We need a light-following robot car kit for school clubs and hobby shops, roughly ages 12 and up. A pupil builds it in an afternoon, loads a program, and it chases a torch across the classroom floor. The wiring is half the lesson, so they have to make the connections themselves, and change them later, with hand tools and no soldering. They'll also want places to bolt on extras. Our lessons are written for the Uno R3 pattern, so the controller must keep that outline (68.6 x 53.3 mm), its sockets and its USB-B port, and the cable must go in with the car fully built.

Power is one ordinary 9 V block (6LR61, up to 48.5 x 26.5 x 17.5 mm), because every corner shop has them. I want about 0.35 hours of driving from a fresh one. The block must be shut in behind a screw, with an off switch a child can find. Flat out it should do 0.3 to 0.5 m/s, so a pupil can walk ahead of it. Keep it within 190 mm long, 150 mm wide and 350 g, battery included. Kids will push plugs into it, so it should take 20 N anywhere on top without anything bending or cracking. Rooms get to 40 °C, and somebody will hold a wheel still; that mustn't cook anything.

We expect 5,000 kits a year, and I'd like the parts to come in around 8 dollars a kit. We have the usual small workshop with saws, a lathe, a mill, printers and a laser. Within a day's drive there are moulders, foundries, press shops, rubber and foam converters, board houses and importers of catalogue parts.

## Design

**What the brief comes down to**

At the 350 g limit the car weighs 3.4 N, so driving on a flat floor is easy. The hard cases are a 20 N push at the deck's edge, a wheel held still, and the weak 9 V block. x runs forward from the axle, y to the left.

**Steering toward a torch**

1. *Two driven wheels and a ball caster.* The car steers by the difference of wheel speeds. A steered axle would add a servo and linkage. Four driven wheels would draw 4 × 0.18 + 0.08 = 0.80 A, against 0.44 A for two, and the block cannot spare it.

2. *Bought 48:1 gearmotors.* The 8 dollar aim rules out moulds for our own gears and cases. They lie lengthwise, cans forward. Turned backward they would reach 54 mm behind the axle and make the car 195 mm long, over the limit. Forward, they also put weight on the caster.

3. *48 mm wheels.* On a fresh block the motors see 9 − 0.44 × 1.9 − 0.9 − 1.5 − 0.18 × 2.3 = 5.3 V, which gives about 170 rpm. Speed is π × 0.048 × 170 / 60 = 0.43 m/s. The common 65 mm wheel would give 0.58 m/s, too fast, so we mould our own wheel and tyre.

4. *Torque.* With a rolling coefficient of 0.06, each wheel needs 3.1 N × 0.06 × 0.024 m / 2 = 0.002 N·m. The motor is rated at 0.02 N·m. Its stall on this supply is 0.08 × 0.53 = 0.04 N·m.

5. *Two photoresistors,* 30 mm apart at the nose, each turned 20° outward so that it favours its own side. They plug into a 170-point breadboard and use the controller's pull-ups, which saves resistors. A steel guard roofs them, 5.9 mm above their heads. Light from straight ahead still fills both up to about 50° above level.

**One deck, with the heavy things underneath**

6. *A flat acrylic plate,* 138.5 × 104 × 2.5 mm. A moulded tray would hide more, but a tool at, say, 4,000 dollars adds 0.80 a kit in the first year. A laser-cut sheet needs no tool. Each tyre clears the plate's side by 2.5 mm.

7. *Bracket and deck height.* The gearmotor's mounting holes run parallel to its shaft, so it cannot bolt straight up to the deck. A steel angle turns the corner. Above the axle come half the gearcase (11.25 mm), a screw head (1.65), the 1 mm flange and 0.4 mm of air. That puts the deck's underside 14.3 mm above the axle and 38.3 mm above the floor. Two 20 mm spacers bring the bought caster to the same height.

8. *The 20 N push.* A wheel feels it most at a tail corner, with the nose held down: 20 × (99.4 / 158.4 + 49.7 / 121.5) = 20.7 N, about 22 N with its share of the weight. It acts 10.75 mm outside the middle of the bracket's web, where 12.1 mm of steel is left between the upper holes: 22 × 10.75 / (12.1 × 1² / 6) = 117 MPa. The wheel also stands 20.5 mm behind the bracket's middle, which adds about 10 MPa. DC01 yields at 140 MPa or more. The nylon motor shaft sees 22 × 10.25 / 10.3 = 22 MPa; moist nylon yields at about 40 MPa. The plate sees about 19 MPa at the bracket screws, if a 40 mm strip carries the push. The photoresistors' thin leads would bend, so the guard takes the push there. In the middle of its front edge a 15 mm strip of the roof sees 20 × 60 / 4 / (15 × 1² / 6) = 120 MPa. At a front corner the guard tips about its foot's front edge and pulls on the rear screw with 20 × 32.5 × 19 / (4² + 19²) = 33 N, which gives the foot 33 × 4.5 / (8 × 1² / 6) = 111 MPa. The plate then sees 20 × 51.5 / (36.6 × 2.5² / 6) = 27 MPa at that screw and 20 × 62.3 / (36.6 × 2.5² / 6) = 33 MPa at the caster's, again on a 40 mm strip; acrylic breaks at about 70 MPa. But a screw hole about doubles the bending stress at its rim, to some 66 MPa at the caster's, which leaves too little for a guessed strip.

**Getting 9 V to the wheels safely**

9. *The block sits in a bought closed box* bolted under the deck between the motors, with a screwed lid and a slide switch at the tail. A block strapped on top would take the boards' space.

10. *A keyed two-way plug* goes up into a socket that hangs from the controller through a window in the deck. It cannot be reversed, and no battery lead crosses the deck. The barrel jack stays free for bench work.

11. *A held wheel.* With both stalled, each motor draws (9 − 0.9 − 1.5 − 0.15) / (6 + 2.3 + 3.8) = 0.53 A. With one stalled and the other off it is briefly 0.63 A. The common L293D bears 0.6 A a channel, 0.03 A too little, so the socket takes an L293, with the same legs and 1 A a channel. It has no diodes against the motors' kickback; eight flat 1 A diodes lie under the driver board instead, within the foam's 3 mm. It also puts about 0.7 ohm less in each motor's path, which a 0.68 ohm, 0.5 W resistor makes up. Without that, both motors starting on a worn block would pull the logic supply to 4.4 V, under the 4.5 V that the chip needs. A resettable fuse per motor opens if the stall lasts. I estimate that it still holds 0.25 A in a 40 °C room, against 0.18 A running.

**Wiring without a soldering iron**

12. The controller lies crosswise with its USB port to the right. The port's shell starts 9 mm ahead of the tyre and 4 mm ahead of the nearest bracket screw, so a cable goes in with the wheels on. The driver sits at the tail, with a screw terminal on each side for that side's motor.

13. Ten push-on jumpers make the signal and supply links: seven to the driver, three to the breadboard. The motors come with leads fitted, which pass up through holes in the deck.

**How each piece is made**

- Plate: laser-cut acrylic with its masking paper left on. Spare 3.6 mm holes take extras.
- Motor clamp (2): DC01 on a progressive die, zinc plated. It is symmetrical, so one die serves both sides at 10,000 a year.
- Sensor guard: 1 mm DC01, laser-cut, folded and deburred at a press shop, zinc plated. It needs no tool of its own.
- Wheel (2): moulded ABS, parted on the rim's ridge, where the tyre hides the gate.
- Tyre (2): moulded natural rubber, stretched on.
- Foam pad (4): die-cut double-sided tape, 3 mm thick. That clears the solder tails, up to 1.9 mm long, and the 2.4 mm caster nuts, which reach under the controller's edge.
- Controller and driver boards: FR4, from a board house.
- Bought: gearmotors, caster and spacers, battery box, breadboard, photoresistors, jumpers, connectors, driver chip, crystals, 9 V block and its snap, screws and nuts.

At the motors an M3 × 25 screw passes 1 + 18.8 mm and a 4 mm lock nut, with 1.2 mm to spare. On the deck such a screw would stand about 21 mm above the plate, where a hand can come down on it. There an M3 × 8 holds clamps and guard alike (1 + 2.5 + 2.4 = 5.9 mm), and an M3 × 30 the caster (2 + 20 + 2.5 + 2.4 = 26.9 mm). Their ends stand at most 5.5 mm above the deck.

**The order a pupil builds it**

1. Bolt the clamps under the plate, then the caster on its spacers. The clamps come first because the gearcases later cover their screw heads.
2. Bolt on the gearmotors, leads up through the deck. Lock nuts resist the shaking.
3. Stretch the tyres on and push on the wheels, with a finger behind the gearcase.
4. Bolt the open battery box under the deck.
5. Tape down driver, controller and breadboard.
6. Clamp the motor leads; plug in the photoresistors, bolt the guard over them and plug in the jumpers.
7. Push in the battery plug from below, a finger on the controller. Fit the block, slide the lid shut and screw it.

For service, the wheel comes off before the motor screws, and the guard before a photoresistor. The lid slides off toward the tail.

**Against the brief**

- Length 190 mm: met, about 166 mm from the rear wire loop to the sensor guard.
- Width 150 mm: met, about 135 mm over the wheel rims, which stand 0.3 mm proud of the tyres.
- Mass 350 g: about 315 g by estimate; to be weighed.
- Speed 0.3 to 0.5 m/s: 0.43 m/s worked out on a fresh block; to be tested.
- 0.35 h of driving: 0.15 Ah / 0.44 A = 0.34 h, with no margin; to be tested.
- 20 N on top: met on stress for brackets, motor shafts and the guard over the photoresistors, though the brackets have only about a tenth in hand; the boards on their tape are to be tested. Not shown for the deck: the stress round the caster's screw holes must be worked out on the whole plate, and the plate made thicker if it stays near 70 MPa. A push at the nose or tail tips the car, so a hand must steady it.
- Held wheel, 40 °C: to be tested, for fuse action and the driver chip's heat. On a worn block the fuse may stay shut, at a lower current. The test must also hold a wheel on a worn block until motor and chip stop warming.
- Uno R3 outline, sockets and USB access: met.
- Block behind a screw: met. The off switch sits about 15 mm below the deck's tail edge; whether a child finds it is to be tested.
- Hand tools, no soldering, rewirable: met.
- Places for extras: met, seven of the spare holes stay open above and below the deck on the finished car.
- Built in an afternoon, chasing a torch: neither is shown; pupils must time the build and drive the car in a lit classroom.
- 5,000 a year: met by the processes chosen; 5,000 plates and guards and 10,000 clamps, wheels and tyres are ordinary runs for them.
- 8 dollars: not costed; suppliers' prices for all parts, with the tools' share, must be added up before release. The bought gearmotors, untooled plate and shared clamp serve it; the sensor guard adds to the sum.

Weak spots:

- The caster's cup clears the floor by only 4 mm, so door sills stop the car.
- Jumper loops reach about 140 mm above the floor, where they can snag.
- The boards' tape holds to masking paper, so everything heavy is bolted. Whether it bears the pull on the plugs is open; if it lifts, the paper must come off under the pads.
- The breadboard overhangs the nose by up to 4 mm.
- The sensors' midpoint lies 8 mm left of centre, which the program must trim.
- There is no brake or encoder.

design.py (build123d, millimetres) builds the pieces and their assembly, and ends with product, the parts list, where each made piece names the folder of its shop programs. Its other words: bodies: what moves as one, the first standing still; joins: how the copies of a body hold; joints: a tree, each at 0 in the pose drawn; rolls: how it runs on the floor; cables: drawn only; order: each copy with the way it comes from, and how far; show: about six seconds of the product at work; along: threaded on before the wire is fixed; yearly: how many are made in a year; spec: the ratings, loads, sizes and flows of such a product; drives: what moves each axis. Part 1 of 2:

FILE: design.py
"""Light-following robot car: two geared wheels and a ball caster under one deck.

+x is the sensor end, +y the robot's left. The wheels' axis stands over the origin.
"""
import math

from build123d import *


SIDES = (-1, 1)  # right, left
PITCH = 2.54  # headers, sockets and breadboard
PIN = 0.64  # square header pin
DRAFT = 0.6  # degrees, on moulded walls
UP = (Align.CENTER, Align.CENTER, Align.MIN)
DOWN = (Align.CENTER, Align.CENTER, Align.MAX)

# Screws and nuts: ISO 7380 M3, 25 long on the gearmotors and 8 long on the deck, there with ISO 4032 nuts
SCREW_D, SCREW_L, DECK_SCREW_L = 3, 25, 8
SCREW_HEAD_D, SCREW_HEAD_H, SCREW_KEY = 5.7, 1.65, 2
NUT_AF, NUT_H = 5.5, 2.4
LOCK_NUT_H, LOCK_NUT_D = 4, 5.2  # ISO 10511 on the gearmotors, which shake
SCREW_HOLE = 3.4
PAN_HEAD = (6, 2.4)  # DIN 7985, under the caster
SUNK_SCREW_L, SUNK_HEAD_D = 8, 6.72  # ISO 10642, in the battery box

# Wheel and tyre
TYRE_D, TYRE_W, TYRE_EDGE = 48, 12.5, 0.4
TYRE_Y = 54.5  # inner face, from the middle of the robot
TREADS, GROOVE_W, GROOVE_DEPTH = 40, 1, 0.9
RIM_D, RIM_WALL, RIM_PROUD, RIM_EDGE = 40, 1.2, 0.3, 0.35
BEAD_W, BEAD_H = 3, 0.5  # ridge that keeps the tyre on the rim
TYRE_STRETCH = 0.9  # on the diameter
SPOKES, SPOKE_T, SPOKE_WALL, SPOKE_EDGE = 5, 3, 1.4, 1
WINDOW_TIP, WINDOW_TIP_R, WINDOW_ANGLE, WINDOW_BULGE = 6, 0.9, 32, 0.5
HUB_D, HUB_PROUD = 9, 0.8
HUB_REACH = 3.5  # toward the gearcase
HUB_DIMPLE_D, HUB_HOLE = 4.4, 2.2
HUB_PLAY = 0.1  # on the shaft's diameter and flats
RIB_R, RIB_PRESS = 0.25, 0.2  # the flats drive; a crush rib on each keeps the wheel on and yields to a thumb
AXLE_Z = TYRE_D / 2

# Deck
PLATE_T, PLATE_W = 2.5, 104
PLATE_Z = AXLE_Z + 14.3  # underside
DECK_Z = PLATE_Z + PLATE_T
TAIL_X, TAIL_R = -22.5, 8
NOSE_X, NOSE_R, NOSE_CORNER_R = 116, 130, 14
NOTCH_X, NOTCH_R, NOTCH_DEPTH = 54.5, 25, 14.5
SPARE_HOLE = 3.6
SPARE_HOLES = [(-16, 31.5), (-6, 39.5), (-6, 45), (6, 12), (82, 40.5), (82, 46), (108.5, 24)]  # and mirrored
SPARE_CLAMP_Y = 35.5  # a second place for the clamps
LEAD_HOLES = [(17, 18), (23, 17.5)]  # red and black motor lead, and mirrored

# BO (TT) gearmotor, 48 to 1, bought whole, in its own frame: z along the output shaft toward the wheel, x toward the motor
CASE_W, CASE_T = 22.5, 18.8
CASE_REAR, CASE_FRONT, CASE_CORNER_R = -11.3, 27, 4.5
NECK_END, NECK_T = 37.5, 17.2
MOUNT_X, MOUNT_PITCH, MOUNT_HOLE = 20.5, 17.5, 3.2
DOWEL_AT, DOWEL_D, DOWEL_DEPTH = (-8.3, 8.3), 1.6, 5  # cored pegs between the halves
LUG_L, LUG_W, LUG_T, LUG_HOLE = 5.2, 5.2, 1.3, 2.6  # tail lug
LOCATOR_X, LOCATOR_D, LOCATOR_H = 11, 4, 2  # peg that stands in the clamp's notch
PANEL_L, PANEL_W, PANEL_DEPTH, PANEL_GATE_D = 8, 12, 0.15, 2  # sunk panel between the mounting holes
HOOK_X, HOOK_L, HOOK_W, HOOK_H, HOOK_LIP, HOOK_GAP = 31, 1.6, 4, 2.1, 1.2, 0.9
TAPPING_AT, TAPPING_D, TAPPING_L = (24.3, 8.6), 1.7, 14
TAPPING_HEAD_D, TAPPING_HEAD_H, TAPPING_SINK = 3, 1.2, 1.5
SHAFT_D, SHAFT_FLATS, SHAFT_OUT, SHAFT_COLLAR = 5.4, 3.7, 9, 1  # BO motor shaft
SHAFT_CORE_D, SHAFT_CORE_L = 1.8, 7
SHAFT_RING_D, SHAFT_RING_H = 8, 0.6
PLAY = 0.2  # on the diameter of the shaft's bearing and of the caster's ball

# Its size 130 motor, along x
MOTOR_X, MOTOR_D, MOTOR_FLATS = 26, 20, 15
CAN_L, CAP_L, CAP_EDGE = 20, 5, 1.8
CAP_GROOVE_W, CAP_GROOVE_DEPTH = 4.4, 1.3
MOTOR_END = MOTOR_X + CAN_L + CAP_L
MOTOR_BOSS_D, MOTOR_BOSS_L, MOTOR_BOSS_FLAT = 10, 2, 3.9
MOTOR_BUSH_D, MOTOR_BUSH_SINK = 5, 0.4
ROTOR_SHAFT_D, ROTOR_SHAFT_BACK = 2, 3.2
TAG_X, TAG_Y, TAG_Z, TAG_W, TAG_T, TAG_L = MOTOR_END - CAP_L / 2, 6.9, -10, 2, 0.3, 5  # solder tags
STRAP_W, STRAP_T, STRAP_RING_D, STRAP_TIP = 10, 0.75, 14.8, 3
STRAP_MARK_D, STRAP_MARK_DEPTH, STRAP_MARK_X = 3, 0.12, 40.5  # round marks of its ejector pins

# Motor clamp
CLAMP_T, CLAMP_W, CLAMP_H, CLAMP_CORNER_R = 1, 22, 30, 3
CLAMP_FLANGE, CLAMP_BEND_R = 11, 0.5  # under the deck
CLAMP_Y = 50.5  # outer face
CLAMP_SCREW_PITCH, CLAMP_SCREW_Y, CLAMP_HOLE = 15, 45, 3.3
CLAMP_EYE_D, CLAMP_NOTCH_W, CLAMP_NOTCH_AT = 6.5, 5.5, 9
CASE_Y = CLAMP_Y - CLAMP_T - CASE_T / 2

# Ball caster, bought whole, on two spacers that level the deck
CASTER_X, CASTER_SCREW_PITCH, CASTER_SCREW_L = 79.2, 28, 30
BALL_D, BALL_OUT = 12, 4
CASTER_CUP_D, CASTER_FLANGE_T, CASTER_FLANGE_D, CASTER_EAR_D = 18, 2, 22, 8
SPACER_D, SPACER_BORE, SPACER_L = 6, 3.2, 20
CASTER_H = PLATE_Z - SPACER_L

# Foam tape
PAD_T = 3
PAD_W, PAD_R = 24, 1

# Both boards
BOARD_T = 1.6
BOARD_Z = DECK_Z + PAD_T
BOARD_TOP = BOARD_Z + BOARD_T
PIN_HOLE, LEG_HOLE, PIN_TAIL = 1, 0.8, 3

# Controller: Uno R3 outline, holes and sockets, x from the USB edge and y from the power sockets' edge
UNO_AT = (77.5, -32.5)
UNO_OUTLINE = [(0, 0), (66.04, 0), (66.04, 2.54), (68.58, 5.08), (68.58, 37.85), (66.04, 40.39), (66.04, 51.82), (64.52, 53.34), (0, 53.34)]
UNO_HOLES, UNO_HOLE = [(13.97, 2.54), (15.24, 50.8), (66.04, 7.62), (66.04, 35.56)], 3.2
UNO_SOCKETS = {  # first pin, and the pins' nets in rising x
    "power": ((27.94, 2.54), [None, "+5V", "RESET", "+3V3", "+5V", "GND", "GND", "VIN"]),
    "analog": ((50.8, 2.54), ["A0", "A1", "A2", "A3", "A4", "A5"]),
    "high": ((18.8, 50.8), ["A5", "A4", "AREF", "GND", "D13", "D12", "D11", "D10", "D9", "D8"]),
    "low": ((45.72, 50.8), ["D7", "D6", "D5", "D4", "D3", "D2", "D1", "D0"]),
}
UNO_SPARE_ROWS = {  # open solder holes: first hole, step, nets
    "high": ((18.8, 47.2), (PITCH, 0), UNO_SOCKETS["high"][1]),
    "low": ((45.72, 47.2), (PITCH, 0), UNO_SOCKETS["low"][1]),
    "serial": ((57.2, 21.6), (PITCH, 0), ["D0", "D1", "+5V", "GND"]),
    "i2c": ((57.2, 17.9), (PITCH, 0), ["A5", "A4", "+5V", "GND"]),
    "supply": ((57.2, 14.2), (PITCH, 0), ["+3V3", "+3V3", "GND", "GND"]),
    "modem": ((13.4, 24.8), (PITCH, 0), ["CTS", "DSR", "RI", "DCD"]),
}
UNO_PADS = [(13, 40), (23.5, 14), (54, 28)]
SOCKET_H, SOCKET_W, SOCKET_MOUTH = 8.5, 2.5, 1
GRIP = 0.5  # gap of a spring contact
ICSP_AT = (64.9, 27.94)
HEADER_BAR, HEADER_OUT = 2.5, 6
USB_AT = (8.6, 38.1)  # middle of its rear pins; USB type B receptacle
USB_L, USB_W, USB_H, USB_REAR, USB_SHEET = 16.3, 12, 11, 1.4, 0.3
USB_PINS, USB_PIN_HOLE = [(0, -1.25), (0, 1.25), (-2, 1.25), (-2, -1.25)], 0.92
USB_LEGS, USB_LEG_HOLE = [(-4.71, -6.02), (-4.71, 6.02)], 2.33
USB_SPRING_L, USB_SPRING_W, USB_FLAP_L, USB_FLAP_W = 7, 2.6, 2.6, 5  # spring tongue in each side, and the back's folded flaps
JACK_AT = (10.2, 7.62)  # its centre pin's terminal; 5.5 x 2.1 barrel socket
JACK_L, JACK_W, JACK_H, JACK_FRONT, JACK_BLOCK = 14.5, 9, 11, 13.7, 3.5
JACK_AXIS, JACK_MOUTH, JACK_DEEP, JACK_PIN = 6.5, 6.4, 9.5, 2
JACK_TAGS, JACK_TAG, JACK_SLOT = [(0, 0, 90), (-6, 0, 90), (-3, -4.7, 0)], (2.8, 0.4, 3.5), (3, 1)
RESET_AT = (6, 49.6)
CRYSTALS = [((18, 39.8), 0), ((53.5, 29.5), 90)]  # 12 and 16 MHz in HC-49S cans: middle and turn
CRYSTAL_L, CRYSTAL_W, CRYSTAL_H, CRYSTAL_RIM, CRYSTAL_PITCH = 10.3, 3.8, 3.5, 0.4, 4.88

# Battery inlet: a keyed JST XH socket under the controller, reached from below through a window in the deck
INLET_AT, INLET_PITCH, INLET_WINDOW, INLET_WINDOW_R = (41, 10.5), 2.5, (8, 9.5), 1.5
INLET_L, INLET_W, INLET_H, INLET_OFFSET, INLET_WALL, INLET_FLOOR = 7.4, 5.75, 7, 0.5, 0.75, 2
INLET_PLUG_H, INLET_PLAY, INLET_KEY_W, INLET_KEY_PITCH = 7.8, 0.2, 0.8, 4

# Motor driver, about its middle, lying as the robot does
DRIVER_AT, DRIVER_L, DRIVER_W = (-7.5, 5.5), 29, 31
DRIVER_HOLE_AT, DRIVER_HOLE = (11.4, 12.4), 2.7
DIP_X, DIP_ROWS, DIP_PINS = -3.2, 7.62, 8
DIP_L, DIP_W, DIP_T, DIP_STANDOFF = 19.4, 6.4, 3.3, 0.6
DIP_LEG_W, DIP_LEG_T, DIP_SHOULDER_W, DIP_LEG_L = 0.5, 0.3, 1.4, 2.8
DIP_SOCKET_W, DIP_SOCKET_H, DIP_WINDOW_PITCH, DIP_WINDOW_L = 10, 4, 9.2, 7.2
DIP_CONTACT, DIP_GRIP = 1.5, 0.14
TERMINAL_AT, TERMINAL_PITCH, TERMINAL_PIN, TERMINAL_HOLE = (0.8, 10.4), 5, 1, 1.3
TERMINAL_FRONT, TERMINAL_BACK, TERMINAL_H, TERMINAL_WIRE_Z = 4, 3.6, 10, 3.2
TERMINAL_DOVETAIL_Y, TERMINAL_DOVETAIL = 2.2, (0.8, 1.2, 0.5)  # joins blocks in a row: root, tip, depth
CAGE_Z, CAGE_W, CAGE_L, CAGE_H, CAGE_SCREW_D, CAGE_SCREW_H = 1.2, 3.8, 4.8, 4.6, 3.5, 2.6  # cage and screw as one
SUPPLY_HEADER_X, SUPPLY_NETS = 10.2, ["VM", "VM", "GND", "GND", "+5V", "+5V"]
INPUT_HEADER_AT = (-11.7, 11.5)
DISC_AT, DISC_PITCH = (-7, 11.2), 2.5  # a disc capacitor behind each terminal

# 170-point breadboard
BREAD_AT, BREAD_L, BREAD_W, BREAD_H, BREAD_TAPE = (99.6, 3.5), 35, 47, 8.5, 1.5
BREAD_COLUMNS, BREAD_ROWS, BREAD_FIRST_ROW, BREAD_HOLE = 17, 5, 3.81, 1
CHANNEL_L, CHANNEL_W, CHANNEL_DEPTH = 31, 2.6, 2.5
BREAD_EYE_Y, BREAD_EYE_D, BREAD_EYE_HOLE = 18.5, 4, 2
DOVETAIL_ROOT, DOVETAIL_TIP, DOVETAIL_DEPTH, DOVETAIL_H = 3.6, 4.6, 1.4, 4.5
CLIP_L, CLIP_W, CLIP_H, CLIP_GAP = 12.2, 1.5, 6.8, 0.34
BREAD_Z = DECK_Z + BREAD_TAPE
BREAD_TOP = BREAD_Z + BREAD_H

CELL_D, CELL_FLATS, CELL_T, CELL_LEAD_PITCH, CELL_LEAD_D = 5.1, 4.3, 1.8, 3.4, 0.5
CELL_Z, CELL_SPLAY = BREAD_TOP + 2, 20
CELLS = {-1: ((135.5, -7), [(4, 1), (10, 3)]), 1: ((138.5, 23), [(10, 4), (15, 3)])}
SENSOR_PLUGS = {"orange": (4, 0), "red": (10, 0), "green": (15, 2)}

# Sensor guard: a folded roof over the photoresistors, with its feet beside the breadboard
GUARD_T, GUARD_H, GUARD_WALL_Y, GUARD_FOOT_Y = 1, 21, 30.5, 39.5  # to the outer faces
GUARD_REAR, GUARD_FOOT_END, GUARD_ROOF, GUARD_FRONT = 86, 109, 116, 141.5  # along x
GUARD_EDGE, GUARD_BEND_R, GUARD_CORNER_R = 5, 0.5, 3  # the walls' height at both ends
GUARD_SCREW_X, GUARD_SCREW_Y = (90, 105), 35

# Jumpers and leads
PLUG_W, PIN_PLUG_H, SOCKET_PLUG_H, PLUG_PIN_L, PLUG_MOUTH = 2.5, 12, 14, 6, 3
JUMPER_D, LEAD_D = 1.4, 1.8

# 9 V block, IEC 6LR61 at its largest, with its terminals toward the tail
BATTERY_L, BATTERY_W, BATTERY_T = 46.2, 26.5, 17.5
BATTERY_STUD_PITCH, BATTERY_STUD_D, BATTERY_STUD_H = 12.7, (5.8, 8.4), 2.3
SNAP_L, SNAP_W, SNAP_T = 26, 13, 5.5

# Closed battery box with a switch, bought whole and bolted under the deck; its floor's back is z = 0
BOX_X, BOX_L, BOX_W, BOX_H, BOX_WALL, BOX_FLOOR = 15, 68, 33, 22, 1.8, 2.2
BOX_SCREW_X, BOX_SCREW_PITCH = 5, 13
BAY_PLAY, BAY_WALL, BAY_RIB_T, BAY_RIB_H, BAY_SLOT_W = 0.5, 1.2, 0.8, 8, 4
LID_T, LID_DOVETAIL, LID_PLAY = 1.5, 0.8, 0.1
LID_SCREW_AT, LID_SCREW_D, LID_SCREW_L, LID_SCREW_HEAD, LID_BOSS_D = (-30.2, 12), 2.2, 6.5, (4.2, 1.8), 5
SWITCH_L, SWITCH_W, SWITCH_H, SWITCH_Z, SWITCH_TAG_PITCH, SWITCH_TAG_L = 12.7, 6.9, 5, -15.5, 4.7, 3
KNOB_L, KNOB_W, KNOB_OUT, SWITCH_TRAVEL = 4, 3, 3, 4
SLIDER_T, SLIDER_W, CRADLE_W, CRADLE_T = 1, 5, 2, 0.7
BOX_INSIDE_L, BOX_INSIDE_W, LID_Z = BOX_L - 2 * BOX_WALL, BOX_W - 2 * BOX_WALL, LID_T - BOX_H
BAY_L, BAY_W = BATTERY_L + SNAP_T + BAY_PLAY, BATTERY_W + BAY_PLAY
BAY_X, BAY_Y = BOX_INSIDE_L / 2 - BAY_L, (BAY_W - BOX_INSIDE_W) / 2  # its rear end, and its middle
DUCT_Y, DUCT_Z = (BOX_INSIDE_W - JUMPER_D) / 2 - 0.1, (-5, -3.2)  # red and black lead, between the bay's rib and the wall

# Supply, and what a motor draws from it when both start or stall
VOLTS, SOURCE_OHMS, RECTIFIER_VOLTS, LOGIC_AMPS = 9, 1.9, 0.9, 0.08  # a fresh block with the inlet's fuse
MOTOR_OHMS, BRIDGE_VOLTS, BRIDGE_OHMS = 6, 1.5, 2.3  # the bridge with its motor's resistor and fuse
STALL_AMPS = (VOLTS - RECTIFIER_VOLTS - BRIDGE_VOLTS - LOGIC_AMPS * SOURCE_OHMS) / (MOTOR_OHMS + BRIDGE_OHMS + 2 * SOURCE_OHMS)


def slope(height, angle=DRAFT):
    return height * math.tan(math.radians(angle))


def drafted(diameter, length):
    """A pin or bore with this diameter at z = 0, widening upward."""
    with BuildPart() as pin:
        Cone(diameter / 2, diameter / 2 + slope(length), length, align=UP)
    return pin.part


def polar(radius, angle):
    return radius * math.cos(angle), radius * math.sin(angle)


def mirrored(points):
    return [(x, side * y) for side in SIDES for x, y in points]


def row(first, step, count):
    return [(first[0] + k * step[0], first[1] + k * step[1]) for k in range(count)]


def grid(middle, columns, rows=1):
    return [(middle[0] + (i - (columns - 1) / 2) * PITCH, middle[1] + (k - (rows - 1) / 2) * PITCH) for i in range(columns) for k in range(rows)]


def on_uno(x, y):
    return UNO_AT[0] - y, UNO_AT[1] + x


def on_driver(x, y):
    return DRIVER_AT[0] + x, DRIVER_AT[1] + y


def on_breadboard(column, line):
    return BREAD_AT[0] + BREAD_FIRST_ROW + line * PITCH, BREAD_AT[1] + (column - (BREAD_COLUMNS - 1) / 2) * PITCH


def socket_pins(name):
    first, nets = UNO_SOCKETS[name]
    return row(first, (PITCH, 0), len(nets))


CLAMP_SCREWS = mirrored([(MOUNT_X + k * CLAMP_SCREW_PITCH / 2, CLAMP_SCREW_Y) for k in SIDES])
CASTER_SCREWS = mirrored([(CASTER_X, CASTER_SCREW_PITCH / 2)])
BOX_SCREWS = mirrored([(BOX_X + BOX_SCREW_X, BOX_SCREW_PITCH / 2)])
GUARD_SCREWS = mirrored([(x, GUARD_SCREW_Y) for x in GUARD_SCREW_X])
OPEN_HOLES = mirrored(SPARE_HOLES + LEAD_HOLES) + [(x, math.copysign(SPARE_CLAMP_Y, y)) for x, y in CLAMP_SCREWS]
INLET_PINS = [(side * INLET_PITCH / 2, 0) for side in SIDES]
WINDOW_AT = on_uno(INLET_AT[0], INLET_AT[1] + INLET_OFFSET)
SUPPLY_PINS = grid((SUPPLY_HEADER_X, 0), 1, len(SUPPLY_NETS))
INPUT_PINS = {side: grid((INPUT_HEADER_AT[0], side * INPUT_HEADER_AT[1]), 2) for side in SIDES}
TERMINAL_PINS = {side: [(TERMINAL_AT[0] + k * TERMINAL_PITCH / 2, side * TERMINAL_AT[1]) for k in SIDES] for side in SIDES}
DISC_PINS = {side: [(DISC_AT[0], side * DISC_AT[1] + k * DISC_PITCH / 2) for k in SIDES] for side in SIDES}
DIP_LEGS = mirrored(grid((0, DIP_ROWS / 2), DIP_PINS))
CRYSTAL_LEGS = [(side * CRYSTAL_PITCH / 2, 0) for side in SIDES]


# ---------------------------------------------------------------- chassis

def make_plate():
    """Acrylic sheet, its brown masking paper left on."""
    with BuildPart() as plate:
        with BuildSketch() as outline:
            with Locations((TAIL_X, 0)):
                Rectangle(NOSE_X - TAIL_X + 1, PLATE_W, align=(Align.MIN, Align.CENTER))
            with Locations(Location((NOSE_X - NOSE_R, 0, 0), 180)):
                Circle(NOSE_R, mode=Mode.INTERSECT)
            fillet(outline.vertices().group_by(Axis.X)[0], TAIL_R)
            fillet(outline.vertices().group_by(Axis.X)[-1], NOSE_CORNER_R)
            with Locations(*mirrored([(NOTCH_X, PLATE_W / 2 - NOTCH_DEPTH + NOTCH_R)])):
                Circle(NOTCH_R, mode=Mode.SUBTRACT)
            fillet(outline.vertices().filter_by(lambda v: abs(v.X - NOTCH_X) < NOTCH_R and abs(v.Y) > PLATE_W / 2 - 0.1), 1)
            with Locations(WINDOW_AT):
                RectangleRounded(*INLET_WINDOW, INLET_WINDOW_R, mode=Mode.SUBTRACT)
        extrude(amount=PLATE_T)
        with Locations(*CLAMP_SCREWS, *CASTER_SCREWS, *BOX_SCREWS, *GUARD_SCREWS):
            Hole(SCREW_HOLE / 2)
        with Locations(*OPEN_HOLES):
            Hole(SPARE_HOLE / 2)
    return plate.part


CLAMP_AXIS_Z = AXLE_Z - PLATE_Z
CLAMP_WEB_HOLES = [(i * CLAMP_SCREW_PITCH / 2, CLAMP_AXIS_Z + k * MOUNT_PITCH / 2) for i in (-1, 0, 1) for k in SIDES]


def make_motor_clamp():
    """An angle, the same on both sides: the flange's top is z = 0 and the web's outer face y = 0."""
    with BuildPart() as clamp:
        with BuildSketch(Plane.YZ) as section:
            Polygon((0, 0), (-CLAMP_FLANGE, 0), (-CLAMP_FLANGE, -CLAMP_T), (-CLAMP_T, -CLAMP_T), (-CLAMP_T, -CLAMP_H), (0, -CLAMP_H), align=None)
            fillet(section.vertices().sort_by_distance((-CLAMP_T, -CLAMP_T, 0))[0], CLAMP_BEND_R)
            fillet(section.vertices().sort_by_distance((0, 0, 0))[0], CLAMP_BEND_R + CLAMP_T)
        extrude(amount=CLAMP_W / 2, both=True)
        fillet(clamp.edges().filter_by(Axis.Y).group_by(Axis.Z)[0] + clamp.edges().filter_by(Axis.Z).group_by(Axis.Y)[0], CLAMP_CORNER_R)
        with Locations(*[(k * CLAMP_SCREW_PITCH / 2, CLAMP_SCREW_Y - CLAMP_Y) for k in SIDES]):
            Hole(CLAMP_HOLE / 2)
        with BuildSketch(Plane.XZ):
            with Locations(*CLAMP_WEB_HOLES):
                Circle(CLAMP_HOLE / 2)
            with Locations((0, CLAMP_AXIS_Z)):
                Circle(CLAMP_EYE_D / 2)
            with Locations(*[(k * CLAMP_W / 2, CLAMP_AXIS_Z) for k in SIDES]):  # for the gearcase's peg and the strap's hook
                SlotCenterToCenter(CLAMP_W - 2 * CLAMP_NOTCH_AT, CLAMP_NOTCH_W)
        extrude(amount=CLAMP_T, mode=Mode.SUBTRACT)
    return clamp.part


def make_caster_shell():
    """Pressed steel, its flange's top on z = 0. The bed of small balls on which the large one runs is left undrawn"""
    with BuildPart() as shell:
        with BuildSketch():
            with Locations(*mirrored([(0, CASTER_SCREW_PITCH / 2)])):
                Circle(CASTER_EAR_D / 2)
            Circle(CASTER_FLANGE_D / 2)
            make_hull()
        extrude(amount=-CASTER_FLANGE_T)
        Cylinder(CASTER_CUP_D / 2, CASTER_H - BALL_OUT, align=DOWN)
        fillet(shell.edges().sort_by(Axis.Z)[0], CASTER_CUP_D / 7)
        with Locations((0, 0, BALL_D / 2 - CASTER_H)):
            Sphere((BALL_D + PLAY) / 2, mode=Mode.SUBTRACT)
        with Locations(*mirrored([(0, CASTER_SCREW_PITCH / 2)])):
            Hole(SCREW_HOLE / 2)
    return shell.part


def make_caster_ball():
    with BuildPart() as ball:
        Sphere(BALL_D / 2)
    return ball.part


def make_caster_spacer():
    with BuildPart() as spacer:
        Cylinder(SPACER_D / 2, SPACER_L, align=UP)
        chamfer(spacer.edges().filter_by(GeomType.CIRCLE), 0.2)
        Hole(SPACER_BORE / 2)
    return spacer.part


def make_foam_pad():
    with BuildPart() as pad:
        with BuildSketch():
            RectangleRounded(PAD_W, PAD_W, PAD_R)
        extrude(amount=PAD_T)
    return pad.part


def button_screw(length):
    with BuildPart() as screw:
        with BuildSketch(Plane.XZ):
            with BuildLine():
                Polyline((1.15, SCREW_HEAD_H), (0, SCREW_HEAD_H), (0, -length), (SCREW_D / 2 - 0.35, -length), (SCREW_D / 2, 0.35 - length), (SCREW_D / 2, 0), (SCREW_HEAD_D / 2, 0), (SCREW_HEAD_D / 2, 0.25))
                RadiusArc((SCREW_HEAD_D / 2, 0.25), (1.15, SCREW_HEAD_H), -3.4)
            make_face()
        revolve(axis=Axis.Z)
        with BuildSketch(Plane.XY.offset(SCREW_HEAD_H)):
            RegularPolygon(SCREW_KEY / 2, 6, major_radius=False)
        extrude(amount=-1.1, mode=Mode.SUBTRACT)
    return screw.part


def make_screw():
    return button_screw(SCREW_L)


def make_deck_screw():
    return button_screw(DECK_SCREW_L)


def make_box_screw():
    with BuildPart() as screw:
        Cylinder(SCREW_D / 2, SUNK_SCREW_L, align=DOWN)
        chamfer(screw.edges().sort_by(Axis.Z)[0], 0.3)
        Cone(SCREW_D / 2, SUNK_HEAD_D / 2, (SUNK_HEAD_D - SCREW_D) / 2, align=DOWN)
        with BuildSketch():
            RegularPolygon(SCREW_KEY / 2, 6, major_radius=False)
        extrude(amount=-1.1, mode=Mode.SUBTRACT)
    return screw.part


def pan_screw(diameter, length, head_d, head_h):
    """With a cross recess."""
    with BuildPart() as screw:
        Cylinder(head_d / 2, head_h, align=UP)
        fillet(screw.edges().sort_by(Axis.Z)[-1], 0.4 * head_h)
        Cylinder(diameter / 2, length, align=DOWN)
        chamfer(screw.edges().sort_by(Axis.Z)[0], diameter / 8)
        with Locations(*[Location((0, 0, head_h), turn) for turn in (0, 90)]):
            Box(diameter, diameter / 4, 1.2 * head_h, mode=Mode.SUBTRACT)
    return screw.part


def make_caster_screw():
    return pan_screw(SCREW_D, CASTER_SCREW_L, *PAN_HEAD)


def make_nut():
    with BuildPart() as nut:
        with BuildSketch():
            RegularPolygon(NUT_AF / 2, 6, major_radius=False, rotation=30)
        extrude(amount=NUT_H)
        with BuildSketch(Plane.XZ):
            Polygon((SCREW_D / 2, 0), (NUT_AF / 2 - 0.05, 0), (NUT_AF / 2 + 0.65, 0.4), (NUT_AF / 2 + 0.65, NUT_H - 0.4), (NUT_AF / 2 - 0.05, NUT_H), (SCREW_D / 2, NUT_H), align=None)
        revolve(axis=Axis.Z, mode=Mode.INTERSECT)
    return nut.part


def make_lock_nut():
    with BuildPart() as nut:
        add(make_nut())
        with Locations((0, 0, NUT_H)):
            Cylinder(LOCK_NUT_D / 2, LOCK_NUT_H - NUT_H, align=UP)
        fillet(nut.edges().sort_by(Axis.Z)[-1], 0.4)
        Hole(SCREW_D / 2)
    return nut.part


# ---------------------------------------------------------------- wheel

def flatted(diameter, flats):
    with BuildSketch() as section:
        Circle(diameter / 2)
        Rectangle(diameter + 1, flats, mode=Mode.INTERSECT)
    return section.sketch


def shaft_end(play=0):
    """The flatted end of a BO motor shaft, from its shoulder on z = 0."""
    with BuildPart() as end:
        extrude(flatted(SHAFT_D + play, SHAFT_FLATS + play), SHAFT_OUT - SHAFT_COLLAR, taper=DRAFT)
    return end.part


def wheel_window():
    """One of the openings between the spokes, pointing at the hub along x."""
    edge = RIM_D / 2 - RIM_WALL / 2
    corner = polar(edge, math.radians(WINDOW_ANGLE / 2))
    tip = (WINDOW_TIP + WINDOW_TIP_R, WINDOW_TIP_R)
    with BuildSketch() as window:
        with BuildLine():
            ThreePointArc((tip[0], -tip[1]), (WINDOW_TIP + 0.15, 0), tip)
            SagittaArc(tip, corner, WINDOW_BULGE)
            ThreePointArc(corner, (edge, 0), (corner[0], -corner[1]))
            SagittaArc((corner[0], -corner[1]), (tip[0], -tip[1]), WINDOW_BULGE)
        make_face()
    return window.sketch


def spoke_pocket():
    """The hollow in the back of a spoke."""
    edge, tip = RIM_D / 2 - RIM_WALL - 0.4, HUB_D / 2 + 0.6
    half = math.radians(180 / SPOKES - WINDOW_ANGLE / 2) - (SPOKE_WALL + 0.4) / edge
    corner = polar(edge, half)
    with BuildSketch() as pocket:
        with BuildLine():
            Polyline(corner, (tip, 0.8), (tip, -0.8), (corner[0], -corner[1]))
            ThreePointArc((corner[0], -corner[1]), (edge, 0), corner)
        make_face()
    return pocket.sketch


WHEEL_MID = TYRE_W / 2
HUB_SEAT = CASE_Y + CASE_T / 2 + SHAFT_OUT - TYRE_Y  # where the shaft's end stops
HUB_TOP = WHEEL_MID + SPOKE_T + HUB_PROUD


def make_wheel():
    """The tyre's inner face is z = 0."""
    rim, lean = RIM_D / 2, slope(WHEEL_MID + RIM_PROUD)
    bore = rim - RIM_WALL
    with BuildPart() as wheel:
        with Locations((0, 0, WHEEL_MID)):
            Cylinder(bore + 0.3, SPOKE_T, align=UP)
        with BuildSketch(Plane.XY.offset(WHEEL_MID)):
            with PolarLocations(0, SPOKES, start_angle=180 / SPOKES):
                add(wheel_window())
        extrude(amount=SPOKE_T, taper=-5, mode=Mode.SUBTRACT)
        fillet(wheel.edges().group_by(Axis.Z)[-1].filter_by(lambda e: math.hypot(e.center().X, e.center().Y) < bore), SPOKE_EDGE)
        with BuildSketch(Plane.XY.offset(WHEEL_MID)):
            with PolarLocations(0, SPOKES):
                add(spoke_pocket())
        extrude(amount=SPOKE_T - SPOKE_WALL, taper=3, mode=Mode.SUBTRACT)
        with BuildSketch(Plane.XZ) as section:  # rim, with the tyre's ridge
            edge = WHEEL_MID + RIM_PROUD
            half = [(bore - lean, 0), (bore, edge), (rim - lean, edge), (rim, BEAD_W / 2), (rim + BEAD_H - 0.02, BEAD_W / 4), (rim + BEAD_H, 0)]
            Polygon(*[(r, WHEEL_MID + z) for r, z in half], *[(r, WHEEL_MID - z) for r, z in half[-2:0:-1]], align=None)
            fillet(section.vertices().group_by(Axis.Y)[-1] + section.vertices().group_by(Axis.Y)[0], RIM_EDGE)
        revolve(axis=Axis.Z)
        with BuildSketch(Plane.XZ) as hub:
            Polygon((0, -HUB_REACH), (HUB_D / 2 - 0.2, -HUB_REACH), (HUB_D / 2, WHEEL_MID), (HUB_D / 2, HUB_TOP), (0, HUB_TOP), align=None)
            fillet(hub.vertices().group_by(Axis.Y)[-1].sort_by(Axis.X)[-1], 0.7)
        revolve(axis=Axis.Z)
        with Locations((0, 0, HUB_SEAT - SHAFT_OUT + SHAFT_COLLAR)):
            add(shaft_end(HUB_PLAY), mode=Mode.SUBTRACT)
        chamfer(wheel.faces().sort_by(Axis.Z)[0].inner_wires()[0].edges(), 0.4)
        for side in SIDES:
            with Locations(Location((0, side * ((SHAFT_FLATS - RIB_PRESS) / 2 + RIB_R), HUB_SEAT - SHAFT_OUT + SHAFT_COLLAR), (side * DRAFT, 0, 0))):
                with Locations((0, 0, 1.5)):
                    Cylinder(RIB_R, SHAFT_OUT - SHAFT_COLLAR - 1.2, align=UP)
        with Locations((0, 0, WHEEL_MID)):
            Cone(HUB_DIMPLE_D / 2 - 0.3, HUB_DIMPLE_D / 2, HUB_TOP - WHEEL_MID, align=UP, mode=Mode.SUBTRACT)
            add(drafted(HUB_HOLE, WHEEL_MID), rotation=(180, 0, 0), mode=Mode.SUBTRACT)
    return wheel.part


def make_tyre():
    bore = (RIM_D - TYRE_STRETCH) / 2
    groove = [(bore, BEAD_W / 2), (bore + BEAD_H, BEAD_W / 4), (bore + BEAD_H, -BEAD_W / 4), (bore, -BEAD_W / 2)]
    with BuildPart() as tyre:
        with BuildSketch(Plane.XZ) as section:
            Polygon((bore, 0), (TYRE_D / 2, 0), (TYRE_D / 2, TYRE_W), (bore, TYRE_W), *[(r, WHEEL_MID + z) for r, z in groove], align=None)
            chamfer(section.vertices().group_by(Axis.X)[-1], TYRE_EDGE)
        revolve(axis=Axis.Z)
        with BuildSketch():
            with PolarLocations(TYRE_D / 2, TREADS, start_angle=180 / TREADS):
                Polygon((-GROOVE_DEPTH, -GROOVE_W * 0.35), (0.2, -GROOVE_W * 0.6), (0.2, GROOVE_W * 0.6), (-GROOVE_DEPTH, GROOVE_W * 0.35), align=None)
        extrude(amount=TYRE_W, mode=Mode.SUBTRACT)
    return tyre.part


# ---------------------------------------------------------------- gearmotor
# Its outside only: the gears, armature and brushes are left undrawn

def make_output_shaft():
    shoulder = CASE_T / 2 + SHAFT_COLLAR
    with BuildPart() as shaft:
        Cylinder(SHAFT_D / 2, shoulder, align=UP)
        Cylinder(SHAFT_RING_D / 2, CASE_T / 4, align=UP)
        with Locations((0, 0, shoulder)):
            add(shaft_end())
        chamfer(shaft.faces().sort_by(Axis.Z)[-1].edges(), 0.3)
        with Locations((0, 0, CASE_T / 2 + SHAFT_OUT)):
            Cylinder(SHAFT_CORE_D / 2, SHAFT_CORE_L, align=DOWN, mode=Mode.SUBTRACT)
    return shaft.part


def case_neck():
    with BuildPart() as neck:
        extrude(Plane.YZ.offset(CASE_FRONT - 1) * flatted(CASE_W - 0.2, NECK_T), NECK_END - CASE_FRONT + 1)
        with BuildSketch():
            Rectangle(2 * NECK_END, 2 * CASE_W)
        extrude(amount=CASE_T / 2, taper=DRAFT, mode=Mode.INTERSECT)
    return neck.part


def case_half():
    """What both halves share, with their seam on z = 0."""
    with BuildPart() as half:
        with BuildSketch() as plan:
            with Locations((CASE_REAR, 0)):
                Rectangle(CASE_FRONT - CASE_REAR, CASE_W, align=(Align.MIN, Align.CENTER))
            fillet(plan.vertices().group_by(Axis.X)[0], CASE_CORNER_R)
        extrude(amount=CASE_T / 2, taper=DRAFT)
        chamfer(half.faces().sort_by(Axis.Z)[-1].edges(), 0.3)
        add(case_neck())
        with BuildSketch() as lug:
            with Locations((CASE_REAR + 1, 0)):
                Rectangle(LUG_L + 1, LUG_W, align=(Align.MAX, Align.CENTER))
            fillet(lug.vertices().group_by(Axis.X)[0], 1.2)
        extrude(amount=LUG_T, taper=2)
        with Locations((HOOK_X - HOOK_LIP, 0, NECK_T / 2)):
            Box(HOOK_LIP + HOOK_L, HOOK_W, HOOK_H, align=(Align.MIN, Align.CENTER, Align.MIN))
        chamfer(half.faces().sort_by(Axis.Z)[-1].edges().sort_by(Axis.X)[-1], 0.8)  # the strap rides over it
        with Locations((HOOK_X - HOOK_LIP / 2, 0, MOTOR_FLATS / 2)):
            Box(HOOK_LIP, HOOK_W, (NECK_T - MOTOR_FLATS) / 2 + HOOK_GAP, align=UP, mode=Mode.SUBTRACT)
        extrude(Plane.YZ.offset(MOTOR_X) * flatted(MOTOR_D, MOTOR_FLATS), CAN_L, mode=Mode.SUBTRACT)
        with Locations(*mirrored([(MOUNT_X, MOUNT_PITCH / 2)])):
            add(drafted(MOUNT_HOLE, CASE_T / 2), mode=Mode.SUBTRACT)
        with Locations(*mirrored([TAPPING_AT])):
            Hole(TAPPING_D / 2)
        with Locations(*[(x, y, CASE_T / 2) for x, y in mirrored([DOWEL_AT])]):
            Cylinder(DOWEL_D / 2, DOWEL_DEPTH, align=DOWN, mode=Mode.SUBTRACT)
        with Locations((CASE_REAR - LUG_L / 2, 0)):
            Hole(LUG_HOLE / 2)
    return half.part


def make_outer_case():
    """The half toward the wheel: it bears the shaft and lies against the clamp."""
    with BuildPart() as case:
        add(case_half())
        with Locations((0, 0, CASE_T / 2)):
            Cylinder(SHAFT_RING_D / 2, SHAFT_RING_H, align=UP)
        with Locations((LOCATOR_X, 0, CASE_T / 2)):
            Cylinder(LOCATOR_D / 2, LOCATOR_H, align=UP)
        chamfer(case.faces().sort_by(Axis.Z)[-1].edges(), 0.3)
        Hole((SHAFT_D + PLAY) / 2)
        Cylinder((SHAFT_RING_D + PLAY) / 2, CASE_T / 4 + PLAY / 2, align=UP, mode=Mode.SUBTRACT)
        with Locations(*[(x, y, CASE_T / 2 - TAPPING_SINK) for x, y in mirrored([TAPPING_AT])]):
            add(drafted(TAPPING_HEAD_D + 0.3, TAPPING_SINK), mode=Mode.SUBTRACT)
    return case.part


def make_inner_case():
    """The half toward the middle of the robot, under z = 0."""
    with BuildPart() as case:
        add(case_half(), rotation=(180, 0, 0))
        with BuildSketch(Plane.XY.offset(-CASE_T / 2)):
            with Locations((MOUNT_X, 0)):
                RectangleRounded(PANEL_L, PANEL_W, 1)
        extrude(amount=PANEL_DEPTH, mode=Mode.SUBTRACT)
        with Locations((MOUNT_X, 0, -CASE_T / 2)):
            Cylinder(PANEL_GATE_D / 2, 4 * PANEL_DEPTH, align=UP, mode=Mode.SUBTRACT)
    return case.part


def make_case_screw():
    return pan_screw(TAPPING_D, TAPPING_L, TAPPING_HEAD_D, TAPPING_HEAD_H)


STRAP_INSIDE = [(HOOK_X - STRAP_TIP, NECK_T / 2), (NECK_END, NECK_T / 2), (MOTOR_END, MOTOR_FLATS / 2)]
STRAP_BACK = MOTOR_END + 1
STRAP_MARK_Z = NECK_T / 2 + STRAP_T - (NECK_T - MOTOR_FLATS) / 2 * (STRAP_MARK_X - NECK_END) / (STRAP_BACK - NECK_END)


def make_motor_strap():
    """Soft and milky: it hooks on both halves and keeps the motor on its seat."""
    outside = [(STRAP_BACK if x == MOTOR_END else x, z + STRAP_T) for x, z in STRAP_INSIDE]
    lean = math.degrees(math.atan((NECK_T - MOTOR_FLATS) / 2 / (STRAP_BACK - NECK_END)))
    with BuildPart() as strap:
        with BuildSketch(Plane.XZ) as section:
            Polygon(*STRAP_INSIDE, *[(x, -z) for x, z in STRAP_INSIDE[::-1] + outside], *outside[::-1], align=None)
            fillet(section.vertices().group_by(Axis.X)[-1], 1.2)
        extrude(amount=STRAP_W / 2, both=True)
        with Locations(Plane.YZ.offset(MOTOR_END)):
            Cylinder(STRAP_RING_D / 2, STRAP_BACK - MOTOR_END, align=UP)
        extrude(Plane.YZ.offset(MOTOR_END) * motor_boss(PLAY), 2, mode=Mode.SUBTRACT)
        with Locations((HOOK_X, 0, 0)):
            Box(HOOK_LIP + HOOK_L + 0.4, HOOK_W + 0.6, CASE_T + 1, align=(Align.MIN, Align.CENTER, Align.CENTER), mode=Mode.SUBTRACT)
        marks = [Location((STRAP_MARK_X, 0, side * STRAP_MARK_Z), (0, side * lean, 0)) for side in SIDES]
        with Locations(*marks, Plane.YZ.offset(STRAP_BACK) * Pos(0, MOTOR_BOSS_FLAT + STRAP_MARK_D / 2 + 2 * PLAY)):
            Cylinder(STRAP_MARK_D / 2, 2 * STRAP_MARK_DEPTH, mode=Mode.SUBTRACT)
    return strap.part


def motor_boss(play=0):
    with BuildSketch() as boss:
        Circle(MOTOR_BOSS_D / 2 + play)
        with Locations((0, MOTOR_BOSS_FLAT + play)):
            Rectangle(MOTOR_BOSS_D, MOTOR_BOSS_D, align=(Align.CENTER, Align.MIN), mode=Mode.SUBTRACT)
    return boss.sketch


def make_motor_can():
    with BuildPart() as can:
        extrude(Plane.YZ.offset(MOTOR_X) * flatted(MOTOR_D, MOTOR_FLATS), CAN_L)
        with Locations(*[(MOTOR_X + CAN_L, side * MOTOR_D / 2, 0) for side in SIDES]):  # two tongues are bent into the end cap
            Box(2.4, CAP_GROOVE_DEPTH, 2.8, mode=Mode.SUBTRACT)
        with Locations(*[(MOTOR_X + CAN_L, side * (MOTOR_D / 2 - 0.75 * CAP_GROOVE_DEPTH), 0) for side in SIDES]):
            Box(2.4, CAP_GROOVE_DEPTH / 2, 2)
    return can.part


TAG_PLACES = [Location((TAG_X, side * TAG_Y, TAG_Z)) for side in SIDES]


def make_motor_tag():
    """A solder tag, from its tip into the end cap."""
    with BuildPart() as tag:
        Box(TAG_T, TAG_W, TAG_L, align=UP)
        fillet(tag.edges().filter_by(Axis.X).group_by(Axis.Z)[0], TAG_W / 3)
    return tag.part


def make_motor_cap():
    with BuildPart() as cap:
        extrude(Plane.YZ.offset(MOTOR_X + CAN_L) * flatted(MOTOR_D, MOTOR_FLATS), CAP_L)
        fillet(cap.faces().sort_by(Axis.X)[-1].edges(), CAP_EDGE)
        extrude(Plane.YZ.offset(MOTOR_END) * motor_boss(), MOTOR_BOSS_L)
        chamfer(cap.faces().sort_by(Axis.X)[-1].edges(), 0.3)
        with Locations(Plane.YZ.offset(MOTOR_END + MOTOR_BOSS_L)):
            Cylinder(MOTOR_BUSH_D / 2, MOTOR_BUSH_SINK, align=DOWN, mode=Mode.SUBTRACT)
            Hole(ROTOR_SHAFT_D / 2)
        with Locations(*[(MOTOR_END, side * MOTOR_D / 2, 0) for side in SIDES]):  # grooves for the can's tongues
            Box(2 * CAP_L, 2 * CAP_GROOVE_DEPTH, CAP_GROOVE_W, mode=Mode.SUBTRACT)
        with Locations(*TAG_PLACES):
            add(make_motor_tag(), mode=Mode.SUBTRACT)
    return cap.part


def make_motor_rotor():
    """The rear end of its shaft."""
    with BuildPart() as rotor:
        with Locations(Plane.YZ.offset(MOTOR_X + CAN_L)):
            Cylinder(ROTOR_SHAFT_D / 2, CAP_L + ROTOR_SHAFT_BACK, align=UP)
        chamfer(rotor.edges().sort_by(Axis.X)[-1], 0.3)
    return rotor.part


# ---------------------------------------------------------------- controller

def make_controller_board():
    with BuildPart() as board:
        with BuildSketch():
            Polygon(*UNO_OUTLINE, align=None)
            with Locations(*UNO_HOLES):
                Circle(UNO_HOLE / 2, mode=Mode.SUBTRACT)
            spare = [p for first, step, nets in UNO_SPARE_ROWS.values() for p in row(first, step, len(nets))]
            with Locations(*[p for name in UNO_SOCKETS for p in socket_pins(name)], *grid(ICSP_AT, 2, 3), *spare):
                Circle(PIN_HOLE / 2, mode=Mode.SUBTRACT)
            with Locations(INLET_AT):
                with Locations(*INLET_PINS):
                    Circle(PIN_HOLE / 2, mode=Mode.SUBTRACT)
            with Locations(USB_AT):
                with Locations(*USB_PINS):
                    Circle(USB_PIN_HOLE / 2, mode=Mode.SUBTRACT)
                with Locations(*USB_LEGS):
                    Circle(USB_LEG_HOLE / 2, mode=Mode.SUBTRACT)
            with Locations(JACK_AT):
                with Locations(*[Location((x, y, 0), turn) for x, y, turn in JACK_TAGS]):
                    SlotOverall(*JACK_SLOT, mode=Mode.SUBTRACT)
            with Locations(*[Location((*at, 0), turn) for at, turn in CRYSTALS]):
                with Locations(*CRYSTAL_LEGS):
                    Circle(LEG_HOLE / 2, mode=Mode.SUBTRACT)
        extrude(amount=BOARD_T)
    return board.part


def socket_contacts(count):
    with BuildPart() as contacts:
        with Locations(*row((0, 0), (PITCH, 0), count)):
            Box(1.4, 1.4, SOCKET_H - 1.5, align=UP)
            Box(0.6, 0.3, PIN_TAIL, align=DOWN)
            with Locations((0, 0, 1)):
                Box(GRIP, GRIP, SOCKET_H, align=UP, mode=Mode.SUBTRACT)
    return contacts.part


def socket_strip(count):
    """A female header along x, its first way on the origin."""
    with BuildPart() as strip:
        with Locations(((count - 1) * PITCH / 2, 0)):
            Box(count * PITCH - 0.04, SOCKET_W, SOCKET_H, align=UP)
        with Locations(*row((0, 0), (PITCH, 0), count)):
            Box(1.4, 1.4, SOCKET_H - 1.5, align=UP, mode=Mode.SUBTRACT)
            Box(SOCKET_MOUTH, SOCKET_MOUTH, SOCKET_H, align=UP, mode=Mode.SUBTRACT)
        with BuildSketch(Plane.XY.offset(SOCKET_H)):
            with Locations(*row((0, 0), (PITCH, 0), count)):
                Rectangle(SOCKET_MOUTH + 0.7, SOCKET_MOUTH + 0.7)
        extrude(amount=-0.5, taper=45, mode=Mode.SUBTRACT)
    return strip.part


def make_ten_way_socket():
    return socket_strip(10)


def make_ten_way_contacts():
    return socket_contacts(10)


def make_eight_way_socket():
    return socket_strip(8)


def make_eight_way_contacts():
    return socket_contacts(8)


def make_six_way_socket():
    return socket_strip(6)


def make_six_way_contacts():
    return socket_contacts(6)


def header_pins(columns, rows=1):
    with BuildPart() as pins:
        with Locations(*[(x, y, -PIN_TAIL) for x, y in grid((0, 0), columns, rows)]):
            Box(PIN, PIN, PIN_TAIL + HEADER_BAR + HEADER_OUT, align=UP)
        chamfer(pins.edges().group_by(Axis.Z)[-1], 0.15)
    return pins.part


def header_bar(columns, rows=1):
    with BuildPart() as bar:
        with BuildSketch():
            with Locations(*grid((0, 0), columns, rows)):
                RectangleRounded(PITCH + 0.02, PITCH + 0.02, 0.4)
                Rectangle(PIN - 0.02, PIN - 0.02, mode=Mode.SUBTRACT)
        extrude(amount=HEADER_BAR)
    return bar.part


def make_icsp_bar():
    return header_bar(2, 3)


def make_icsp_pins():
    return header_pins(2, 3)


def make_crystal():
    with BuildPart() as crystal:
        with BuildSketch():
            SlotOverall(CRYSTAL_L, CRYSTAL_W)
        extrude(amount=CRYSTAL_H)
        fillet(crystal.edges().group_by(Axis.Z)[-1], 0.5)
        with BuildSketch():
            SlotOverall(CRYSTAL_L + 2 * CRYSTAL_RIM, CRYSTAL_W + 2 * CRYSTAL_RIM)
        extrude(amount=0.6)
        with Locations(*CRYSTAL_LEGS):
            Cylinder(0.25, PIN_TAIL, align=DOWN)
    return crystal.part


def make_usb_shell():
    """Opens toward -x."""
    with BuildPart() as shell:
        with Locations((USB_REAR, 0, 0)):
            Box(USB_L, USB_W, USB_H, align=(Align.MAX, Align.CENTER, Align.MIN))
        fillet(shell.edges().filter_by(Axis.X).group_by(Axis.Z)[-1], 0.6)
        with Locations((USB_REAR - USB_SHEET, 0, USB_SHEET)):
            Box(USB_L, USB_W - 2 * USB_SHEET, USB_H - 2 * USB_SHEET, align=(Align.MAX, Align.CENTER, Align.MIN), mode=Mode.SUBTRACT)
        with Locations((-1, 0, 0)):
            Box(4, 5, 1, mode=Mode.SUBTRACT)
        with Locations(*[(x, y - math.copysign(0.02 + USB_SHEET / 2, y), 0.2) for x, y in USB_LEGS]):
            Box(1.8, USB_SHEET, PIN_TAIL + 0.2, align=DOWN)
        with BuildSketch(Plane.XZ):
            with Locations((USB_REAR - USB_L + 2, USB_H / 2)):
                Rectangle(USB_SPRING_L, USB_SPRING_W + 2 * USB_SHEET, align=(Align.MIN, Align.CENTER))
            with Locations((USB_REAR - USB_L + 2 + USB_SHEET, USB_H / 2)):
                Rectangle(USB_SPRING_L, USB_SPRING_W, align=(Align.MIN, Align.CENTER), mode=Mode.SUBTRACT)
        extrude(amount=USB_W, both=True, mode=Mode.SUBTRACT)
        with Locations(*[(USB_REAR, side * USB_W / 2, USB_H / 2) for side in SIDES]):
            Box(USB_FLAP_L, 2 * USB_SHEET, USB_FLAP_W, align=(Align.MAX, Align.CENTER, Align.CENTER))
    return shell.part


def make_usb_insert():
    front = USB_REAR - USB_L + USB_SHEET
    with BuildPart() as insert:
        with Locations((front, 0, USB_SHEET)):
            Box(USB_L - 2 * USB_SHEET, USB_W - 2 * USB_SHEET, USB_H - 2 * USB_SHEET, align=(Align.MIN, Align.CENTER, Align.MIN))
        with BuildSketch(Plane.YZ.offset(front)) as mouth:  # USB type B: 8.45 x 7.78 round a tongue of 5.6 x 3.18
            with Locations((0, USB_H / 2)):
                Rectangle(8.45, 7.78)
                chamfer(mouth.vertices().group_by(Axis.Y)[-1], 1.4)
                Rectangle(5.6, 3.18, mode=Mode.SUBTRACT)
        extrude(amount=9, mode=Mode.SUBTRACT)
        with Locations(*[(x, y, USB_SHEET) for x, y in USB_PINS]):
            Box(0.6, 0.3, PIN_TAIL + USB_SHEET, align=DOWN)
    return insert.part


def make_jack_body():
    """Opens toward -x."""
    with BuildPart() as body:
        with Locations((-JACK_FRONT, 0, 0)):
            Box(JACK_BLOCK, JACK_W, JACK_H, align=(Align.MIN, Align.CENTER, Align.MIN))
            Box(JACK_L, JACK_W, JACK_AXIS, align=(Align.MIN, Align.CENTER, Align.MIN))
        with Locations(Plane.YZ.offset(-JACK_FRONT) * Pos(0, JACK_AXIS)):
            Cylinder(JACK_W / 2 - 0.2, JACK_L, align=UP)
            Cylinder(JACK_MOUTH / 2, JACK_DEEP, align=UP, mode=Mode.SUBTRACT)
    return body.part


def make_jack_contacts():
    wide, thick, long = JACK_TAG
    with BuildPart() as contacts:
        with Locations(Plane.YZ.offset(JACK_DEEP - JACK_FRONT) * Pos(0, JACK_AXIS)):
            Cylinder(JACK_PIN / 2, JACK_DEEP - 1, align=DOWN)
        fillet(contacts.edges().sort_by(Axis.X)[0], 0.7)
        with Locations(*[Location((x, y, 0), turn) for x, y, turn in JACK_TAGS]):
            Box(wide, thick, long, align=DOWN)
        with Locations(JACK_TAGS[2][:2]):
            Box(wide, thick, 5, align=UP)
    return contacts.part


def inlet_plug_outline(play=0):
    """Two ribs on one long side key it."""
    with BuildSketch() as outline:
        with Locations((0, INLET_OFFSET)):
            Rectangle(INLET_L - 2 * INLET_WALL - INLET_PLAY + play, INLET_W - 2 * INLET_WALL - INLET_PLAY + play)
        with Locations((0, INLET_OFFSET - INLET_W / 2)):
            with GridLocations(INLET_KEY_PITCH, 1, 2, 1):
                Rectangle(INLET_KEY_W + play, INLET_W / 2, align=(Align.CENTER, Align.MIN))
    return outline.sketch

def make_battery_socket():
    """JST XH, two ways; it hangs under z = 0."""
    with BuildPart() as socket:
        with Locations((0, INLET_OFFSET)):
            Box(INLET_L, INLET_W, INLET_H, align=DOWN)
        with BuildSketch(Plane.XY.offset(-INLET_H)):  # lead-in
            with Locations((0, INLET_OFFSET)):
                Rectangle(INLET_L - INLET_WALL, INLET_W - INLET_WALL)
        extrude(amount=INLET_WALL, taper=45, mode=Mode.SUBTRACT)
        extrude(Pos(Z=-INLET_FLOOR) * inlet_plug_outline(INLET_PLAY), INLET_H, dir=(0, 0, -1), mode=Mode.SUBTRACT)
        with Locations(*INLET_PINS):
            Box(PIN, PIN, INLET_FLOOR, align=DOWN, mode=Mode.SUBTRACT)
    return socket.part


def make_battery_socket_pins():
    with BuildPart() as pins:
        with Locations(*[(x, y, PIN_TAIL) for x, y in INLET_PINS]):
            Box(PIN, PIN, PIN_TAIL + INLET_H - 1, align=DOWN)
        chamfer(pins.edges().group_by(Axis.Z)[0], 0.15)
    return pins.part


INLET_CRIMP_Z = PLUG_MOUTH / 2 - INLET_FLOOR - INLET_PLUG_H


def make_battery_plug():
    with BuildPart() as plug:
        extrude(Pos(Z=-INLET_FLOOR) * inlet_plug_outline(), INLET_PLUG_H, dir=(0, 0, -1))
        with Locations((0, INLET_OFFSET, -INLET_FLOOR - INLET_PLUG_H)):  # grip
            Box(INLET_L, INLET_W, INLET_WALL, align=UP)
        with Locations(*INLET_PINS):
            Box(SOCKET_MOUTH, SOCKET_MOUTH, INLET_H, align=DOWN, mode=Mode.SUBTRACT)
        with Locations(*[(x, y, -INLET_FLOOR - 1) for x, y in INLET_PINS]):
            Box(1.6, 1.6, INLET_PLUG_H, align=DOWN, mode=Mode.SUBTRACT)
    return plug.part


def make_battery_plug_contacts():
    with BuildPart() as contacts:
        with Locations(*[(x, y, -INLET_FLOOR - 1) for x, y in INLET_PINS]):
            Box(1.6, 1.6, -INLET_CRIMP_Z - INLET_FLOOR - 1, align=DOWN)
            Box(GRIP, GRIP, INLET_H - INLET_FLOOR - 1, align=DOWN, mode=Mode.SUBTRACT)
    return contacts.part


# ---------------------------------------------------------------- motor driver

def make_driver_board():
    """Its flat parts are left undrawn: the motors' fuses, resistors and diodes."""
    with BuildPart() as board:
        with BuildSketch():
            Rectangle(DRIVER_L, DRIVER_W)
            with Locations(*mirrored([DRIVER_HOLE_AT])):
                Circle(DRIVER_HOLE / 2, mode=Mode.SUBTRACT)
            with Locations(*SUPPLY_PINS, *INPUT_PINS[-1], *INPUT_PINS[1]):
                Circle(PIN_HOLE / 2, mode=Mode.SUBTRACT)
            with Locations(*TERMINAL_PINS[-1], *TERMINAL_PINS[1]):
                Circle(TERMINAL_HOLE / 2, mode=Mode.SUBTRACT)
            with Locations(*[(DIP_X + x, y) for x, y in DIP_LEGS], *DISC_PINS[-1], *DISC_PINS[1]):
                Circle(LEG_HOLE / 2, mode=Mode.SUBTRACT)
        extrude(amount=BOARD_T)
    return board.part


def make_supply_header_bar():
    return header_bar(1, len(SUPPLY_NETS))


def make_supply_header_pins():
    return header_pins(1, len(SUPPLY_NETS))


def make_input_header_bar():
    return header_bar(2)


def make_input_header_pins():
    return header_pins(2)


def make_chip_socket():
    """DIP-16, a frame with a notch at the end of leg 1."""
    length = DIP_PINS * PITCH
    with BuildPart() as socket:
        with BuildSketch():
            Rectangle(length, DIP_SOCKET_W)
            with GridLocations(DIP_WINDOW_PITCH, 1, 2, 1):
                Rectangle(DIP_WINDOW_L, DIP_ROWS - 3, mode=Mode.SUBTRACT)
            with Locations((-length / 2, 0)):
                Circle(1, mode=Mode.SUBTRACT)
            with Locations(*DIP_LEGS):
                Rectangle(DIP_CONTACT, DIP_CONTACT, mode=Mode.SUBTRACT)
        extrude(amount=DIP_SOCKET_H)
    return socket.part


def make_chip_socket_contacts():
    with BuildPart() as contacts:
        with Locations(*DIP_LEGS):
            Box(DIP_CONTACT, DIP_CONTACT, DIP_SOCKET_H - 0.4, align=UP)
            Box(DIP_LEG_W, DIP_LEG_T, PIN_TAIL, align=DOWN)
            with Locations((0, 0, 0.6)):
                Box(DIP_CONTACT, DIP_GRIP, DIP_SOCKET_H, align=UP, mode=Mode.SUBTRACT)
    return contacts.part


def make_driver_chip():
    """DIP-16; it stands on the socket at z = 0."""
    middle = DIP_STANDOFF + DIP_T / 2
    with BuildPart() as chip:
        with BuildSketch(Plane.XY.offset(middle)):
            Rectangle(DIP_L, DIP_W)
        extrude(amount=DIP_T / 2, both=True, taper=7)
        with Locations((-DIP_L / 2, 0, middle + DIP_T / 2)):
            Cylinder(1.1, 1.2, mode=Mode.SUBTRACT)
    return chip.part


def make_driver_chip_legs():
    with BuildPart() as legs:
        for x, y in DIP_LEGS:
            with Locations((x, y)):
                Box(DIP_LEG_W, DIP_LEG_T, DIP_LEG_L, align=DOWN)
                Box(DIP_SHOULDER_W, DIP_LEG_T, DIP_STANDOFF + DIP_T / 2, align=UP)
            with Locations((x, math.copysign(DIP_ROWS + DIP_W + DIP_LEG_T, y) / 4, DIP_STANDOFF + DIP_T / 2)):
                Box(DIP_SHOULDER_W, (DIP_ROWS - DIP_W + DIP_LEG_T) / 2, DIP_LEG_T)
    return legs.part
